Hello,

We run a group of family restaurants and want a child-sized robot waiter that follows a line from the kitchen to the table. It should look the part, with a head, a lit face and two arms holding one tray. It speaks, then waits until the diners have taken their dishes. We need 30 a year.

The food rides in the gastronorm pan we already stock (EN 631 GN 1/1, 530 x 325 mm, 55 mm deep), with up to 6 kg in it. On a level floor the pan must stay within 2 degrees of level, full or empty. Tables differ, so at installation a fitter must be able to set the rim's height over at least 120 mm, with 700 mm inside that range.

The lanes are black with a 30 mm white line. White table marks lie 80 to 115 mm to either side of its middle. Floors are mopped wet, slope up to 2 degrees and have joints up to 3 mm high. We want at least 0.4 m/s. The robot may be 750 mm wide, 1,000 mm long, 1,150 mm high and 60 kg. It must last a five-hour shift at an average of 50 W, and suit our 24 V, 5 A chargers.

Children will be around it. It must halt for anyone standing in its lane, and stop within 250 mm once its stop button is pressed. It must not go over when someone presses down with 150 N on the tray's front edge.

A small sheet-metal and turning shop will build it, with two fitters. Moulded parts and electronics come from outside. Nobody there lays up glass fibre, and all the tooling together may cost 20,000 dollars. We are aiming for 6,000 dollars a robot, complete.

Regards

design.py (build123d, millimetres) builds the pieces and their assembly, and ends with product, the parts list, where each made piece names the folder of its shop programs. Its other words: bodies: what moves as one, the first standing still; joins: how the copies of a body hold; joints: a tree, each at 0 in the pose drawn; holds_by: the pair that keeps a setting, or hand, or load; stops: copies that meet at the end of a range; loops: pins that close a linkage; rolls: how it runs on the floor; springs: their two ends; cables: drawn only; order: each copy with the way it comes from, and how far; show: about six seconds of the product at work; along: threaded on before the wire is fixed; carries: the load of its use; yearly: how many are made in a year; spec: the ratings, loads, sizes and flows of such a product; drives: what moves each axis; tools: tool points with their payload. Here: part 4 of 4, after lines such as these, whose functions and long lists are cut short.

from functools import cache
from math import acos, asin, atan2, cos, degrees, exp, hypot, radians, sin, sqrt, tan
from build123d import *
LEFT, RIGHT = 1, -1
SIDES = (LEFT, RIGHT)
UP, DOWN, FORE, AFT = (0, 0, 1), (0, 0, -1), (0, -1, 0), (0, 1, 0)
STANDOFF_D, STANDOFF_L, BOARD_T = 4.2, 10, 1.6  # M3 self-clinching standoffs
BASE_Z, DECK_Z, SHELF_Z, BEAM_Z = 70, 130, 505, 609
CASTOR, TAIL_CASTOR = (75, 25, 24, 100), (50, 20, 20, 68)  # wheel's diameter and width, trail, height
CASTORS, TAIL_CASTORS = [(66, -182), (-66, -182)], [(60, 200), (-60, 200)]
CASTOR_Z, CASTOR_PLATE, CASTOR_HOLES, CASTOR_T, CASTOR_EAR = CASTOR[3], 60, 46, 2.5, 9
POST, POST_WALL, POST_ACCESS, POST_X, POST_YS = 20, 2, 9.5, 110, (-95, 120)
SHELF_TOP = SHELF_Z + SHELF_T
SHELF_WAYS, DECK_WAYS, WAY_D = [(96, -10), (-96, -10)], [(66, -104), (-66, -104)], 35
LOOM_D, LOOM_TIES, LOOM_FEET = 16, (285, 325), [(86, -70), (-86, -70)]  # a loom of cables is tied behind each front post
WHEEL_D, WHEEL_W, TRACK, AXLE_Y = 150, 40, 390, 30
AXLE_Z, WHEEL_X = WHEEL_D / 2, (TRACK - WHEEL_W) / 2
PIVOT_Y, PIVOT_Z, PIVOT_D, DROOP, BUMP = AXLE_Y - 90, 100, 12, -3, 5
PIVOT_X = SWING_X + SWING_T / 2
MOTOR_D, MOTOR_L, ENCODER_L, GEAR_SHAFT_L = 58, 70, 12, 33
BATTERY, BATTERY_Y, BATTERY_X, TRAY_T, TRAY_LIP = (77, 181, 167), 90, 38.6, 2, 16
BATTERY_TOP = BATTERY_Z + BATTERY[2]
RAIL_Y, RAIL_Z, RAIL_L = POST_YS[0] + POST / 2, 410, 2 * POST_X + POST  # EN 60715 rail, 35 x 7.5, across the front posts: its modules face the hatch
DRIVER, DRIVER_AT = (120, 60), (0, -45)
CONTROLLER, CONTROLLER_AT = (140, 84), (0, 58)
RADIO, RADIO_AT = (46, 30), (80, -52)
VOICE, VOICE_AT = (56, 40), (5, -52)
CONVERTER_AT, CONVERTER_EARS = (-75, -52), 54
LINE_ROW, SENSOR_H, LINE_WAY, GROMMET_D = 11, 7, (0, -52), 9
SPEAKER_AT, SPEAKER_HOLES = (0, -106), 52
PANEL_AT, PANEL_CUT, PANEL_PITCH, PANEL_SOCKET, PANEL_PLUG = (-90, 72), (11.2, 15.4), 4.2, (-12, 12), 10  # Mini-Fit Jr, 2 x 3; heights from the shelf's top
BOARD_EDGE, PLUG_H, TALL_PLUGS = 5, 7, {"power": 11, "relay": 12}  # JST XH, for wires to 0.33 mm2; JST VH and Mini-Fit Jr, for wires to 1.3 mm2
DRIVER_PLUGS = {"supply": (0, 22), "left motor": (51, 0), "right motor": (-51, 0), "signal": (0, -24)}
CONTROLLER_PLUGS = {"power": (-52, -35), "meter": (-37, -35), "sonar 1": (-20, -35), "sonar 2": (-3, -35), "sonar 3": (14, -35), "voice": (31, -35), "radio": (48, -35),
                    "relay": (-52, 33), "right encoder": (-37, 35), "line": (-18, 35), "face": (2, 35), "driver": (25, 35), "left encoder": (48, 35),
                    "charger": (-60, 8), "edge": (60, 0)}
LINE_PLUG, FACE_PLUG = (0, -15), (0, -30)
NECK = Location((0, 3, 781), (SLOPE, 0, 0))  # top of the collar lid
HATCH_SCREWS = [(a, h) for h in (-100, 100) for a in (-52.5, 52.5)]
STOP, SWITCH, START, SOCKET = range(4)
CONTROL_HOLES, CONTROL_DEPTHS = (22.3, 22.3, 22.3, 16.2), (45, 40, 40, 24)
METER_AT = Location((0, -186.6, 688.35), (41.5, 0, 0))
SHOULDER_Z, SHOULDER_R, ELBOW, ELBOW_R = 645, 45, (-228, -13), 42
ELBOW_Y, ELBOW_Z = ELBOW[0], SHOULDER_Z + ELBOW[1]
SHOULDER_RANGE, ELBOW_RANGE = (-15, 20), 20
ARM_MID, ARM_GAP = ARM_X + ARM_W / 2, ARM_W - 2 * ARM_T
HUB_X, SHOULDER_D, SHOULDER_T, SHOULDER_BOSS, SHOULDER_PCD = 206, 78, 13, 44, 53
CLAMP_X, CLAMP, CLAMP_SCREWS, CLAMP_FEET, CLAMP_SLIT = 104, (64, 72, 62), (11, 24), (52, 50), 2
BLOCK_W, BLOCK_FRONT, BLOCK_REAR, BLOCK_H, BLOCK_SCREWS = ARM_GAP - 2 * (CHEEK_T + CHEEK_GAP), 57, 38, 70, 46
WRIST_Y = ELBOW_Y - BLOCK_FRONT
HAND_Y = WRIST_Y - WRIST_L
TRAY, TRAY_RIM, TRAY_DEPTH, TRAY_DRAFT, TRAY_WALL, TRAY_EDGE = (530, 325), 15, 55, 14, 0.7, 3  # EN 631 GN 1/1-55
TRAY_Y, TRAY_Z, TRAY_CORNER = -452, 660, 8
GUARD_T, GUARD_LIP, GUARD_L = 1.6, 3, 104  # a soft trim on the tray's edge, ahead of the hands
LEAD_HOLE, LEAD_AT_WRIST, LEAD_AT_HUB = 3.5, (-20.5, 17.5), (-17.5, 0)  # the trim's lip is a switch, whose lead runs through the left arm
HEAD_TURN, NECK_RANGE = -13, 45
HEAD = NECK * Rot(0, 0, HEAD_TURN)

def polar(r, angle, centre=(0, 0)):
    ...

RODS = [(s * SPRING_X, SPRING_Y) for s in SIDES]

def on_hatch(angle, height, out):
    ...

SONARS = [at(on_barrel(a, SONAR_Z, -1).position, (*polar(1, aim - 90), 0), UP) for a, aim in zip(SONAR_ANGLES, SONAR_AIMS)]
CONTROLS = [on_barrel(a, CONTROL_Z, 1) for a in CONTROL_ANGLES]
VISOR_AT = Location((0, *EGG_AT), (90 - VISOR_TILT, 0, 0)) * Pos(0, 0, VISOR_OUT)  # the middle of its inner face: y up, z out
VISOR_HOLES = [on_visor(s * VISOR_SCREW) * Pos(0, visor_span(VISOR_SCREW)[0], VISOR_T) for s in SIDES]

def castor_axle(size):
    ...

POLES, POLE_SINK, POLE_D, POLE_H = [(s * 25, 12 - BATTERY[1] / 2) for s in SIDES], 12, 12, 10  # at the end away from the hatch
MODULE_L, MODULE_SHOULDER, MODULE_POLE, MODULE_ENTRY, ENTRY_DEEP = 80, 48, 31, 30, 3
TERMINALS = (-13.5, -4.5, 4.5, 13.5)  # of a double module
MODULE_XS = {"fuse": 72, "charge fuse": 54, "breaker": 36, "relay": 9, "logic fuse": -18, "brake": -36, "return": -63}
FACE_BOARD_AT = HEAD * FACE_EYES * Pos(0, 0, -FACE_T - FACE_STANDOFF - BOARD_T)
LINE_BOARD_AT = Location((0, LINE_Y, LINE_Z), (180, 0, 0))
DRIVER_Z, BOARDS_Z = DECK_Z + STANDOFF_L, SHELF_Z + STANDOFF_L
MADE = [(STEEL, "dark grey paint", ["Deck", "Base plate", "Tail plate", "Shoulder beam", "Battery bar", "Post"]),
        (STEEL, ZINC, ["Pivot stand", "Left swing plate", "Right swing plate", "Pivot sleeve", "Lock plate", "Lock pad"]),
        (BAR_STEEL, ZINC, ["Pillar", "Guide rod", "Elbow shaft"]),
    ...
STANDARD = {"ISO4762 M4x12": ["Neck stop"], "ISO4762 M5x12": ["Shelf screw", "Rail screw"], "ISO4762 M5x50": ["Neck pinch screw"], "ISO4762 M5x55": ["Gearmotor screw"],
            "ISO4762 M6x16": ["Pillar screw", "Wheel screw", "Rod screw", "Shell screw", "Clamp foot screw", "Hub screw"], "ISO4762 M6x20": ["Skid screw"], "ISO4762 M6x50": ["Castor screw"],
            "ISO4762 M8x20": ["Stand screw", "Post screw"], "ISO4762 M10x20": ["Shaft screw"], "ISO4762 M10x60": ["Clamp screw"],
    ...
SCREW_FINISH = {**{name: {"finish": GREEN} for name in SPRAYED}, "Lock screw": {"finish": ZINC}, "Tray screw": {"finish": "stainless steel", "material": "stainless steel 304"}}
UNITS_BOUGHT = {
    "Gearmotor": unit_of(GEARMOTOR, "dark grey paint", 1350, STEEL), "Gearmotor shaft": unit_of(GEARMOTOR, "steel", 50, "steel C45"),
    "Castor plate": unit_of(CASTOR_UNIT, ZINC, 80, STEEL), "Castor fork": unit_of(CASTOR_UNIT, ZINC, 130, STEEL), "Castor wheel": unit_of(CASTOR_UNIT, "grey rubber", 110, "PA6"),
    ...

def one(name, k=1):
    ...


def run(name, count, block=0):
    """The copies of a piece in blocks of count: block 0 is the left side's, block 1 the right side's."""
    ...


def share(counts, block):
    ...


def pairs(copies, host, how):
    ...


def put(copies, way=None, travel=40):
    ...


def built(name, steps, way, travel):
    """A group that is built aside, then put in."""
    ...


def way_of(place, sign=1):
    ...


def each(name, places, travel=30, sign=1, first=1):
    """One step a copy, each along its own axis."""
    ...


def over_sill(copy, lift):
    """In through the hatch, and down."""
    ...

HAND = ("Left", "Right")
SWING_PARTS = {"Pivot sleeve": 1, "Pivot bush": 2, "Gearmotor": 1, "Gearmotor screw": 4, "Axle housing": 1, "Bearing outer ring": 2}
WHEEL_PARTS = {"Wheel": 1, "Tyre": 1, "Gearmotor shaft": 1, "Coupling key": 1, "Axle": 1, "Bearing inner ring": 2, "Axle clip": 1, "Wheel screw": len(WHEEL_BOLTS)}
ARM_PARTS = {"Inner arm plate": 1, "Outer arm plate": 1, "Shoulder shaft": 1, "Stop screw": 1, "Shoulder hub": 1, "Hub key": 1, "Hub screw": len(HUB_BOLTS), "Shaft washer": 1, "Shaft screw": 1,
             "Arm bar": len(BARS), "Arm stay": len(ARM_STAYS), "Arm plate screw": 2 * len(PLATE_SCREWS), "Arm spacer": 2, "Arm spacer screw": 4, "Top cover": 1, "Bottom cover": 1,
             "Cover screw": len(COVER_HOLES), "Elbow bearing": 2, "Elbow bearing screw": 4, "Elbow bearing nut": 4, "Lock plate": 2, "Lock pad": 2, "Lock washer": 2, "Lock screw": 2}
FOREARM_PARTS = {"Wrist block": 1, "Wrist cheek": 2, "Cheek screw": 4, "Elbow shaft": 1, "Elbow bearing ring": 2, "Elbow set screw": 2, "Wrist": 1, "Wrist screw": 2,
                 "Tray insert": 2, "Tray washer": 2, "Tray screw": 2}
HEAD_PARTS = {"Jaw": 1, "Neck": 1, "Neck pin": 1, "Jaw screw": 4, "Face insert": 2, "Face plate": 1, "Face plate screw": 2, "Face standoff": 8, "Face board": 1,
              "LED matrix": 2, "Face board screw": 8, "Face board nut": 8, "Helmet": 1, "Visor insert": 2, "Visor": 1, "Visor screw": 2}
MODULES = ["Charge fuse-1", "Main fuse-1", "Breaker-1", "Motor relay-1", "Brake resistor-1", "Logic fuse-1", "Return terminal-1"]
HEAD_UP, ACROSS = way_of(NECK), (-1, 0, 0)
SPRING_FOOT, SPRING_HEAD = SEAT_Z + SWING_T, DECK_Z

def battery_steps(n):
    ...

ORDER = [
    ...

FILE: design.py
    *built("face", [put("Face plate-1"), put(run("Face board screw", 8), way_of(FACE_BOARD_AT)), put(run("Face standoff", 8), way_of(FACE_BOARD_AT, -1)),
                    *built("display", [put("Face board-1"), put(run("LED matrix", 2), way_of(FACE_BOARD_AT))], way_of(FACE_BOARD_AT, -1), 30),
                    put(run("Face board nut", 8), way_of(FACE_BOARD_AT, -1))], HEAD_UP, 40), put(run("Face plate screw", 2), HEAD_UP),
    *built("helmet", [put("Helmet-1"), *each("Visor insert", [HEAD * VISOR_AT * p for p in VISOR_HOLES]), put("Visor-1", way_of(HEAD * VISOR_AT), 60),
                      *each("Visor screw", [HEAD * VISOR_AT * p for p in VISOR_HOLES])], HEAD_UP, 160),
    *battery_steps(1), *battery_steps(2), *(over_sill(boot, 20) for boot in run("Terminal boot", 4)),
    over_sill("Battery bar-1", 35), *(over_sill(nut, 20) for nut in run("Tie nut", 2, 2)),
    put("Hatch seal-1", AFT), *each("Hatch spacer", [on_hatch(a, h, 0) for a, h in HATCH_SCREWS]), put("Hatch-1", AFT),
    *each("Hatch screw", [on_hatch(a, h, 0) for a, h in HATCH_SCREWS])]


def lead(d, colour, *route):
    """A cable through its corners, each rounded to over three diameters. A corner that isn't on the frame is (body, point)."""
    bodies, points = zip(*[(c[0], Vector(c[1])) if isinstance(c, tuple) and isinstance(c[0], str) else ("frame", Vector(c)) for c in route])
    ways = [(q - p).normalized() for p, q in zip(points, points[1:])]
    through = [(bodies[0], points[0], ways[0])]
    for body, p, u, v in zip(bodies[1:], points[1:], ways, ways[1:]):
        back = max(1, 3.6 * d * (u - v).length / (u + v).length)
        through += [(body, p - u * back, u), (body, p + v * back, v)]
    through.append((bodies[-1], points[-1], ways[-1]))
    return {"d": d, "finish": colour + " rubber", "through": [[body, [round(c, 2) for c in p], [round(c, 4) for c in u]] for body, p, u in through]}


def over(start, z, end):
    """Up or down from one terminal to a height, across, and up or down to the other."""
    return [start, (*start[:2], z), (*end[:2], z), end]


def pole(module, way, dx=0, dy=0):
    """A rail module's terminal, below (way -1) or above."""
    return MODULE_XS[module] + dx, RAIL_Y + MODULE_ENTRY + dy, RAIL_Z + way * (MODULE_L / 2 - ENTRY_DEEP)


def round_rail(start, end, y=RAIL_Y - 15):
    """From a terminal above, down in front of the rail, to one below."""
    high, low = RAIL_Z + 56, RAIL_Z - 56
    return [start, (*start[:2], high), (start[0], y, high), (end[0], y, low), (*end[:2], low), end]


def battery_pole(side, way):
    return side * BATTERY_X + way * POLES[0][0], BATTERY_Y + POLES[0][1], BATTERY_TOP - POLE_SINK + POLE_H


def driver_plug(name, dx=0):
    x, y = DRIVER_PLUGS[name]
    return DRIVER_AT[0] + x + dx, DRIVER_AT[1] + y, DRIVER_Z + BOARD_T + PLUG_H


def down_to(name, z, dx=0):
    """From a height down into one of the controller's plugs."""
    x, y = CONTROLLER_AT[0] + CONTROLLER_PLUGS[name][0] + dx, CONTROLLER_AT[1] + CONTROLLER_PLUGS[name][1]
    return [(x, y, z), (x, y, BOARDS_Z + BOARD_T + TALL_PLUGS.get(name, PLUG_H))]


def module_plug(size, centre, z, dx=0):
    x, y = centre[0] + dx, centre[1] + size[1] / 2 - 4
    return [(x, y, BOARDS_Z + BOARD_T + 9), (x, y, z)]


def point_on(place, *local):
    return tuple((place * Pos(*local)).position)


def behind(k, dy=0):
    """Out of the back of a button, the power switch or the charging socket."""
    return [point_on(CONTROLS[k], dy, 0, -CONTROL_DEPTHS[k]), point_on(CONTROLS[k], dy, 0, -CONTROL_DEPTHS[k] - 24)]


def in_way(ways, side, angle, z):
    """One of the cables that share a bushing."""
    return (*polar(8.5, angle, ways[SIDES.index(side)]), z)


def in_loom(side, angle, z):
    return (*polar(LOOM_D / 2 - 3, angle, (side * POST_X, POST_YS[0] + (POST + LOOM_D) / 2)), z)


def climb(side, angle, low, high):
    """Up the loom, clear of the rail and of the batteries' way out, and through the shelf."""
    return [in_loom(side, angle, low), in_loom(side, angle, 345), in_way(SHELF_WAYS, side, angle, 430), in_way(SHELF_WAYS, side, angle, high)]


def riser(side, entry, angle, low, high):
    """From under the deck, and round behind the post."""
    return [in_way(DECK_WAYS, side, entry, low), in_way(DECK_WAYS, side, entry, 200), in_way(LOOM_FEET, side, angle, 232), *climb(side, angle, 268, high)]


def from_rail(terminal, z, side, angle, high):
    """Up from a terminal, over the modules, and through the shelf."""
    return [terminal, (*terminal[:2], z), in_way(SHELF_WAYS, side, angle, z), in_way(SHELF_WAYS, side, angle, high)]


def panel_pin(n, *heights):
    """In line with one of the panel plug's six contacts."""
    return [(PANEL_AT[0] + PANEL_PITCH * (n % 2 - 0.5), PANEL_AT[1] + PANEL_PITCH * (n // 2 - 1), z) for z in heights]


def to_socket(terminal, z, n):
    """Up from a terminal, back beside the batteries' way out, and up into the panel socket."""
    under, contact = panel_pin(n, z, SHELF_TOP + PANEL_SOCKET[0])
    return [terminal, (*terminal[:2], z), (under[0], RAIL_Y + 65, z), under, contact]


def to_panel(n, high, k, dy):
    """From the panel plug to the back of a control."""
    return [*panel_pin(n, SHELF_TOP + PANEL_SOCKET[1] + PANEL_PLUG, high), *behind(k, dy)[::-1]]


def from_motor(side, x, r):
    """Off the motor's front and along the swing arm to its pivot, where the cable hardly moves."""
    body = f"{HAND[SIDES.index(side)].lower()} swing arm"
    return [(body, (side * x, *polar(r, 130, (AXLE_Y, AXLE_Z)))), (body, (side * x, *polar(42, 130, (AXLE_Y, AXLE_Z)))), (side * (x + 25), PIVOT_Y, 106)]


def from_edge():
    """Under the tray's rim, through the wrist block, slack along the arm, and in through the shoulder's hub."""
    rim, wrist = (TRAY[0] / 2 - 6, TRAY_Z - 2.1), (ARM_MID + LEAD_AT_WRIST[0], ELBOW_Z + LEAD_AT_WRIST[1])
    end, hub = TRAY_Y - TRAY[1] / 2 + GUARD_L, (LEAD_AT_HUB[0], SHOULDER_Z + LEAD_AT_HUB[1])
    forearm = [(TRAY[0] / 2 - 1.9, end, rim[1]), (rim[0], end + 30, rim[1]), (rim[0], HAND_Y + 4, rim[1]), (wrist[0], WRIST_Y - 20, wrist[1]), (wrist[0], ELBOW_Y - BLOCK_REAR + 4, wrist[1])]
    arm = [(ARM_MID - 7, ELBOW_Y - 12, ELBOW_Z + 18), (ARM_MID - 7, ELBOW_Y + 28, ELBOW_Z + 13), (ARM_MID - 4, -150, ELBOW_Z - 6), (ARM_MID, -90, ELBOW_Z), (ARM_MID - 7, *hub), (HUB_X - 20, *hub)]
    return [*(("forearms and tray", p) for p in forearm), *(("left upper arm", p) for p in arm), (160, -60, 583), (60, -10, 583)]


def converter_lead(way, dx):
    x, y, z = CONVERTER_AT[0] + dx, CONVERTER_AT[1], SHELF_TOP + 10
    return (x, y + way * 22, z)


POWER, THIN, SIGNAL = 3.4, 2.4, 1.4  # 2.5, 1 and 0.25 mm2; the grey cables have cores of 0.25 mm2 or less
INLET = [converter_lead(-1, dx) for dx in (-8, 8)]
OUTLET = converter_lead(1, 14)
LINE_SOCKET = point_on(LINE_BOARD_AT, *LINE_PLUG, -PLUG_H)

# Rails and what hangs on them
#   24 V, two 12 V 20 Ah batteries in series, 2.5 mm2, booted poles; no pole is tied to the frame. The main fuse, 20 A, is 140 from the plus pole and parts the pack when drawn:
#     breaker 16 A, the motor relay's main contact, XT60 plug, inrush limiter 1 ohm, driver board (two bridges of BTN8982TA): left and right gear motor,
#       2.4 A rated and 6 A peak each, two-core 1.25 mm2 on 10 A plugs
#     logic fuse 3 A, 1 mm2, power switch: converter; stop button, start button with the relay's holding contact across it, relay coil 0.1 A, switched low by the controller
#     charge fuse 6 A, 1 mm2, charging socket, for a 5 A charger. The drive of the coil's switch runs out to the socket's third contact and back, in 0.25 mm2:
#       the charger's plug ties it to the return, which holds the switch off, and so does a broken or unplugged wire
#     The six 1 mm2 wires to the controls on the torso part at the panel plug on the shelf
#   The stop button drops the relay and leaves the logic on. The relay's break contact then lays the brake resistor across the driver's supply,
#   and both motors brake into it through the bridges' diodes, in about 0.15 m on a level floor. It does so too with the power switch off.
#   Only the start button brings the relay in again. The controller reads the driver's supply: when it falls the run is cancelled, and a contact that sticks shows.
#   5 V, converter 3 A, controller board (ATmega644PA), 1.4 A in all:
#     Hall sensors of both motors on interrupt pins; driver inputs, current and supply signals; line board (on its own 0.5 A resettable fuse) and face board on SPI;
#     three sonars on trigger and echo pins (the outer two fire together); radio and speech module (to the speaker) on the two serial ports; chest display on two pins;
#     switching edge on an analogue pin. Each has its own keyed plug and cable. Supply (JST VH), coil (Mini-Fit Jr), charger (XH 3) and edge (XH 2) fit no other on the board
#   The robot creeps from a sonar range of 1.4 m, and halts 0.3 m ahead of the tray (0.7 m on the middle sonar, 0.78 m on the outer two), where the beams together span 750.
#   What overhangs the beams meets the switching edge, which halts the robot at 5 N whatever the floor's grip; a broken lead halts it too. Motor current only guards against a jam.
MAKE, HOLD, COIL, BREAK = TERMINALS  # of the relay
PAIR = 1.8  # two wires in one terminal lie so far off its middle
CABLES = [
    lead(POWER, "black", *over(battery_pole(LEFT, -1), 330, battery_pole(RIGHT, 1))),
    lead(POWER, "red", *over(battery_pole(LEFT, 1), 335, pole("fuse", -1))),
    lead(POWER, "black", *over(battery_pole(RIGHT, -1), 335, pole("return", -1, TERMINALS[0]))),
    lead(POWER, "red", *round_rail(pole("fuse", 1, -PAIR), pole("breaker", -1, 0, -PAIR))),
    lead(POWER, "red", *over(pole("breaker", 1), 492, pole("relay", 1, MAKE))),
    lead(POWER, "red", *over(pole("relay", -1, MAKE, PAIR), 354, driver_plug("supply", 3.6))),
    lead(POWER, "black", *over(pole("return", -1, TERMINALS[3]), 300, driver_plug("supply", -3.6))),
    lead(POWER, "red", *round_rail(pole("relay", 1, BREAK), pole("relay", -1, MAKE, -PAIR), RAIL_Y - 22)),
    lead(POWER, "red", *over(pole("relay", -1, BREAK, -PAIR), 342, pole("brake", -1, 0, -PAIR))),
    lead(POWER, "black", *over(pole("brake", 1, 0, -PAIR), 464, pole("return", 1, TERMINALS[1], -PAIR))),
    *(lead(6, "black", *from_motor(s, 30, MOTOR_D / 2), *over(in_way(DECK_WAYS, s, 90 - 45 * s, 104), 190, driver_plug(f"{hand.lower()} motor"))) for s, hand in zip(SIDES, HAND)),
    *(lead(4, "grey", *from_motor(s, 10, 20), *riser(s, 90 + 45 * s, 90 + 45 * s, 108, 556), *down_to(f"{hand.lower()} encoder", 556)) for s, hand in zip(SIDES, HAND)),
    lead(POWER, "red", *over(pole("breaker", -1, 0, PAIR), 332, pole("logic fuse", -1, 0, PAIR))),
    lead(THIN, "red", *to_socket(pole("logic fuse", 1), 474, 3)), lead(THIN, "red", *to_panel(3, 570, SWITCH, -6)),
    lead(THIN, "red", *behind(SWITCH, 6), (*behind(SWITCH, 6)[1][:2], 640), (*behind(STOP, 6)[1][:2], 640), *behind(STOP, 6)[::-1]),
    lead(THIN, "red", *to_panel(0, 578, SWITCH, 0)),
    lead(THIN, "red", *panel_pin(0, SHELF_TOP + PANEL_SOCKET[0], 486), *(in_way(SHELF_WAYS, RIGHT, 90, z) for z in (486, 542)), (INLET[0][0], -104, 542), (INLET[0][0], -104, INLET[0][2]), INLET[0]),
    lead(THIN, "black", *from_rail(pole("return", 1, TERMINALS[0]), 478, RIGHT, 225, 548), (INLET[1][0], -104, 548), (INLET[1][0], -104, INLET[1][2]), INLET[1]),
    lead(THIN, "yellow", *behind(STOP, -6), (*behind(STOP, -6)[1][:2], 565), (*behind(START, -6)[1][:2], 565), *behind(START, -6)[::-1]),
    lead(THIN, "yellow", *to_socket(pole("relay", 1, COIL, PAIR), 478, 2)), lead(THIN, "yellow", *to_panel(2, 562, START, 6)),
    lead(THIN, "yellow", *to_socket(pole("relay", 1, HOLD), 470, 4)), lead(THIN, "yellow", *to_panel(4, 552, START, -3)),
    lead(THIN, "yellow", *round_rail(pole("relay", 1, COIL, -PAIR), pole("relay", -1, HOLD))),
    lead(THIN, "yellow", *over(pole("relay", -1, COIL), 356, in_way(SHELF_WAYS, LEFT, 0, 548)), *down_to("relay", 548)),
    lead(POWER, "red", *round_rail(pole("fuse", 1, PAIR), pole("charge fuse", -1))),
    lead(THIN, "red", *to_socket(pole("charge fuse", 1), 482, 1)), lead(THIN, "red", *to_panel(1, 560, SOCKET, 3.6)),
    lead(THIN, "black", *to_socket(pole("return", 1, TERMINALS[2], PAIR), 461, 5)), lead(THIN, "black", *to_panel(5, 550, SOCKET, -3.6)),
    *(lead(SIGNAL, "blue", *behind(SOCKET, 0.8 * s), (20 + s, 115, 600), (s - 15, 110, 572), *down_to("charger", 572, 2.5 * s)) for s in SIDES),
    lead(2, "grey", *from_edge(), *down_to("edge", 583)),
    lead(4, "red", OUTLET, (OUTLET[0], -10, OUTLET[2]), (OUTLET[0], -10, 552), *down_to("power", 552)),
    lead(5, "grey", driver_plug("signal"), (*driver_plug("signal")[:2], 255), *climb(LEFT, 210, 255, 566), *down_to("driver", 566)),
    lead(5, "grey", LINE_SOCKET, (*LINE_SOCKET[:2], 50), (0, LINE_WAY[1] + 7, 90), *riser(RIGHT, 270, 135, 90, 566), (-50, -5, 566), *down_to("line", 566)),
    lead(3, "black", (SPEAKER_AT[0] + 20, SPEAKER_AT[1], 97), *riser(LEFT, 270, 315, 97, 545), (105, -50, 573), *module_plug(VOICE, VOICE_AT, 573, 4)[::-1]),
    lead(3.5, "grey", *module_plug(VOICE, VOICE_AT, 545, -4), *down_to("voice", 545)),
    lead(3.5, "grey", *module_plug(RADIO, RADIO_AT, 556), *down_to("radio", 556)),
    *(lead(3.5, "grey", point_on(p, 15, 0, -20), point_on(p, 15, 0, -45), (0.75 * p.position.X, point_on(p, 15, 0, -45)[1], 578), *down_to(f"sonar {n}", 578)) for n, p in enumerate(SONARS, 1)),
    lead(3.5, "grey", point_on(METER_AT, 0, 0, -18), point_on(METER_AT, 0, 0, -60), (*point_on(METER_AT, 0, 0, -60)[:2], 586), *down_to("meter", 586)),
    # a loop over the beam lets the lid and head be lifted aside
    lead(5, "grey", *down_to("face", 575)[::-1], (0, 40, 640), (50, -10, 645), (0, -60, 650), (-45, -10, 655), point_on(NECK, 0, 0, -110), point_on(NECK, 0, 0, -10),
         ("head", point_on(HEAD, 0, 0, 40)), ("head", point_on(HEAD, 0, 25, 75)), ("head", point_on(FACE_BOARD_AT, *FACE_PLUG, -50)), ("head", point_on(FACE_BOARD_AT, *FACE_PLUG, -PLUG_H)))]

# Each castor: its bodies' name, its pieces' name and number, its place, and its size
ALL_CASTORS = [(f"{name.lower()} {n}", name, n, Pos(x, y, z), size) for name, points, z, size in (("Castor", CASTORS, CASTOR_Z, CASTOR), ("Tail castor", TAIL_CASTORS, BASE_Z, TAIL_CASTOR))
               for n, (x, y) in enumerate(points, 1)]

product = {
    "name": "Line-following restaurant waiter robot",
    "yearly": 30,
    "pieces": {**{name: {"folder": name.lower().replace(" ", "_"), "material": material, "finish": finish} for material, finish, names in MADE for name in names},
               **{name: {"bought": size, **SCREW_FINISH.get(name, {})} for size, names in STANDARD.items() for name in names}, **UNITS_BOUGHT},
    "bodies": {"frame": ["Deck-1"],
               **{f"{hand.lower()} swing arm": [f"{hand} swing plate-1", *share(SWING_PARTS, k)] for k, hand in enumerate(HAND)},
               **{f"{hand.lower()} wheel": share(WHEEL_PARTS, k) for k, hand in enumerate(HAND)},
               **{f"{castor} {part}": [one(f"{name} {part}", n)] for castor, name, n, *_ in ALL_CASTORS for part in ("fork", "wheel")},
               "left upper arm": [*share(ARM_PARTS, 0), "Lead grommet-1"], "right upper arm": share(ARM_PARTS, 1),
               "forearms and tray": ["Tray-1", "Edge guard-1", "Mat-1", "Left hand-1", "Right hand-1", *share(FOREARM_PARTS, 0), *share(FOREARM_PARTS, 1)],
               "head": share(HEAD_PARTS, 0)},
    "joins": [*(join for k, hand in enumerate(HAND) for join in [
        [one("Pivot sleeve", k + 1), f"{hand} swing plate-1", "weld"], *pairs(run("Pivot bush", 2, k), one("Pivot sleeve", k + 1), "press"),
        *pairs(run("Bearing inner ring", 2, k), one("Axle", k + 1), "press"), *pairs(run("Bearing outer ring", 2, k), one("Axle housing", k + 1), "press"),
        [one("Tyre", k + 1), one("Wheel", k + 1), "glue"], [one("Stop pad", k + 1), one("Guide rod", k + 1), "glue"], [one("Stop pad", k + 3), one("Rod washer", k + 1), "glue"],
        [one("Shoulder hub", k + 1), one("Shoulder shaft", k + 1), "press"], [f"{hand} shoulder ring-1", "Torso-1", "glue"],
        [one("Battery strap", k + 1), one("Battery", k + 1), "tie"], *pairs(run("Terminal boot", 2, k), one("Battery", k + 1), "press"),
        [f"{hand} hand-1", one("Wrist", k + 1), "glue"], *pairs(run("Tray insert", 2, k), f"{hand} hand-1", "press"), *pairs(run("Cable tie", 2, k), one("Post", k + 1), "tie")]),
        *([one("Tube nut", n + 1), one("Post", n % 4 + 1), "weld"] for n in range(8)),
        *pairs(run("Stand dowel", 4), "Base plate-1", "press"), *pairs(run("Shell nut", 6), "Torso-1", "press"), ["Edge guard-1", "Tray-1", "glue"],
        *pairs(run("Standoff", 4), "Deck-1", "press"), *pairs(run("Standoff", 16)[4:], "Shelf-1", "press"),
        *pairs(run("Hatch insert", 4) + run("Collar insert", 4), "Torso-1", "press"), *pairs(run("Lid insert", 8), "Collar-1", "press"),
        *pairs(run("Face insert", 2), "Jaw-1", "press"), *pairs(run("Visor insert", 2), "Helmet-1", "press"), *pairs(MODULES, "Rail-1", "snap"),
        *pairs(run("Sonar", 3) + ["Meter-1"], "Torso-1", "glue"), *pairs(run("LED matrix", 2), "Face board-1", "solder"),
        ["Meter window-1", "Meter-1", "glue"], ["Cable bushing-1", "Base plate-1", "snap"], *pairs(run("Deck bushing", 2), "Deck-1", "snap"),
        *pairs(run("Shelf bushing", 2) + ["Panel socket-1"], "Shelf-1", "snap"), ["Panel plug-1", "Panel socket-1", "snap"], ["Sensor window-1", "Sensor shroud-1", "glue"],
        ["Lead grommet-1", "Shoulder hub-1", "press"], ["Neck pin-1", "Neck-1", "press"], ["Helmet-1", "Jaw-1", "glue"], ["Mat-1", "Tray-1", "rests"]],
    "joints": [*(joint for hand, s in zip(("left", "right"), SIDES) for joint in [
        {"name": f"{hand} suspension", "type": "hinge", "on": "frame", "moves": f"{hand} swing arm", "at": [s * PIVOT_X, PIVOT_Y, PIVOT_Z], "axis": [1, 0, 0],
         "range": [DROOP, BUMP]},  # under 0 the spring follows a dip in the floor
        {"name": f"{hand} wheel", "type": "hinge", "on": f"{hand} swing arm", "moves": f"{hand} wheel", "at": [s * TRACK / 2, AXLE_Y, AXLE_Z], "axis": [1, 0, 0]}]),
        *(joint for castor, _, _, place, size in ALL_CASTORS for joint in [
            {"name": f"{castor} swivel", "type": "hinge", "on": "frame", "moves": f"{castor} fork", "at": point_on(place, 0, 0, -10), "axis": [0, 0, 1]},
            {"name": f"{castor} wheel", "type": "hinge", "on": f"{castor} fork", "moves": f"{castor} wheel", "at": point_on(place * castor_axle(size), 0, 0, 0), "axis": [1, 0, 0]}]),
        *({"name": f"{hand} shoulder", "type": "hinge", "on": "frame", "moves": f"{hand} upper arm", "at": [s * CLAMP_X, 0, SHOULDER_Z], "axis": ACROSS,
           "range": SHOULDER_RANGE, "holds_by": [one("Shoulder clamp", n), one("Shoulder shaft", n)]} for hand, s, n in (("right", RIGHT, 2), ("left", LEFT, 1))),
        # the tray makes one joint of both elbows; the left one has the same lock and stops
        {"name": "elbows", "type": "hinge", "on": "right upper arm", "moves": "forearms and tray", "at": [-ARM_MID, ELBOW_Y, ELBOW_Z], "axis": ACROSS,
         "range": [-ELBOW_RANGE, ELBOW_RANGE], "holds_by": ["Lock plate-4", "Wrist cheek-4"]},
        {"name": "neck", "type": "hinge", "on": "frame", "moves": "head", "at": tuple(NECK.position), "axis": HEAD_UP,
         "range": [-NECK_RANGE - HEAD_TURN, NECK_RANGE - HEAD_TURN], "holds_by": ["Neck clamp-1", "Neck-1"]}],
    "loops": [{"between": ["left upper arm", "forearms and tray"], "at": [ARM_MID, ELBOW_Y, ELBOW_Z], "axis": ACROSS}],
    # the suspension's rubber pads begin to bear at the ends of its range, and give a little more
    "stops": [*({"joint": f"{hand.lower()} suspension", "at": a, "between": [f"{hand} swing plate-1", one("Stop pad", k + n)]} for k, hand in enumerate(HAND) for a, n in ((BUMP, 1), (DROOP, 3))),
              *({"joint": f"{hand.lower()} shoulder", "at": a, "between": [one("Stop screw", k + 1), one("Shoulder clamp", k + 1)]} for k, hand in enumerate(HAND) for a in SHOULDER_RANGE),
              *({"joint": "elbows", "at": s * ELBOW_RANGE, "between": ["Lock screw-4", "Wrist cheek-4"]} for s in SIDES),
              *({"joint": "neck", "at": s * NECK_RANGE - HEAD_TURN, "between": ["Neck pin-1", one("Neck stop", k + 1)]} for k, s in enumerate(SIDES))],
    "springs": [{"copy": one("Spring", k + 1), "from": [f"{hand.lower()} swing arm", [*RODS[k], SPRING_FOOT]], "to": ["frame", [*RODS[k], SPRING_HEAD]]} for k, hand in enumerate(HAND)],
    "drives": [{"joint": f"{hand.lower()} wheel", "by": [one("Gearmotor", k + 1), one("Gearmotor shaft", k + 1)], "rated": 4, "peak": 10, "speed": 360} for k, hand in enumerate(HAND)],
    "rolls": {"along": FORE, "wheels": [["left wheel", "Tyre-1"], ["right wheel", "Tyre-2"], *([f"castor {n} wheel", one("Castor wheel", n)] for n in (1, 2))]},
    "tools": [{"on": "Tray-1", "at": [0, TRAY_Y, TRAY_Z - TRAY_DEPTH], "payload_kg": 6}],
    "carries": [{"on": ["Mat-1"], "newtons": 60}],
    "cables": CABLES,
    "order": ORDER,
    "show": [{"move": {"right shoulder": 16, "elbows": -16, "neck": 45}, "seconds": 0.9}, {"move": {"right shoulder": -10, "elbows": 10, "neck": -20}, "seconds": 1.1},
             {"move": {"right shoulder": 0, "elbows": 0, "neck": 0}, "seconds": 0.6},
             {"light": True, "seconds": 0.4}, {"move": {"roll": 600}, "seconds": 1.7}, {"move": {"roll": 0}, "seconds": 1.7}],
    "spec": {"grams": 50000, "volts": 24, "watts": 50, "run_hours": 5}}
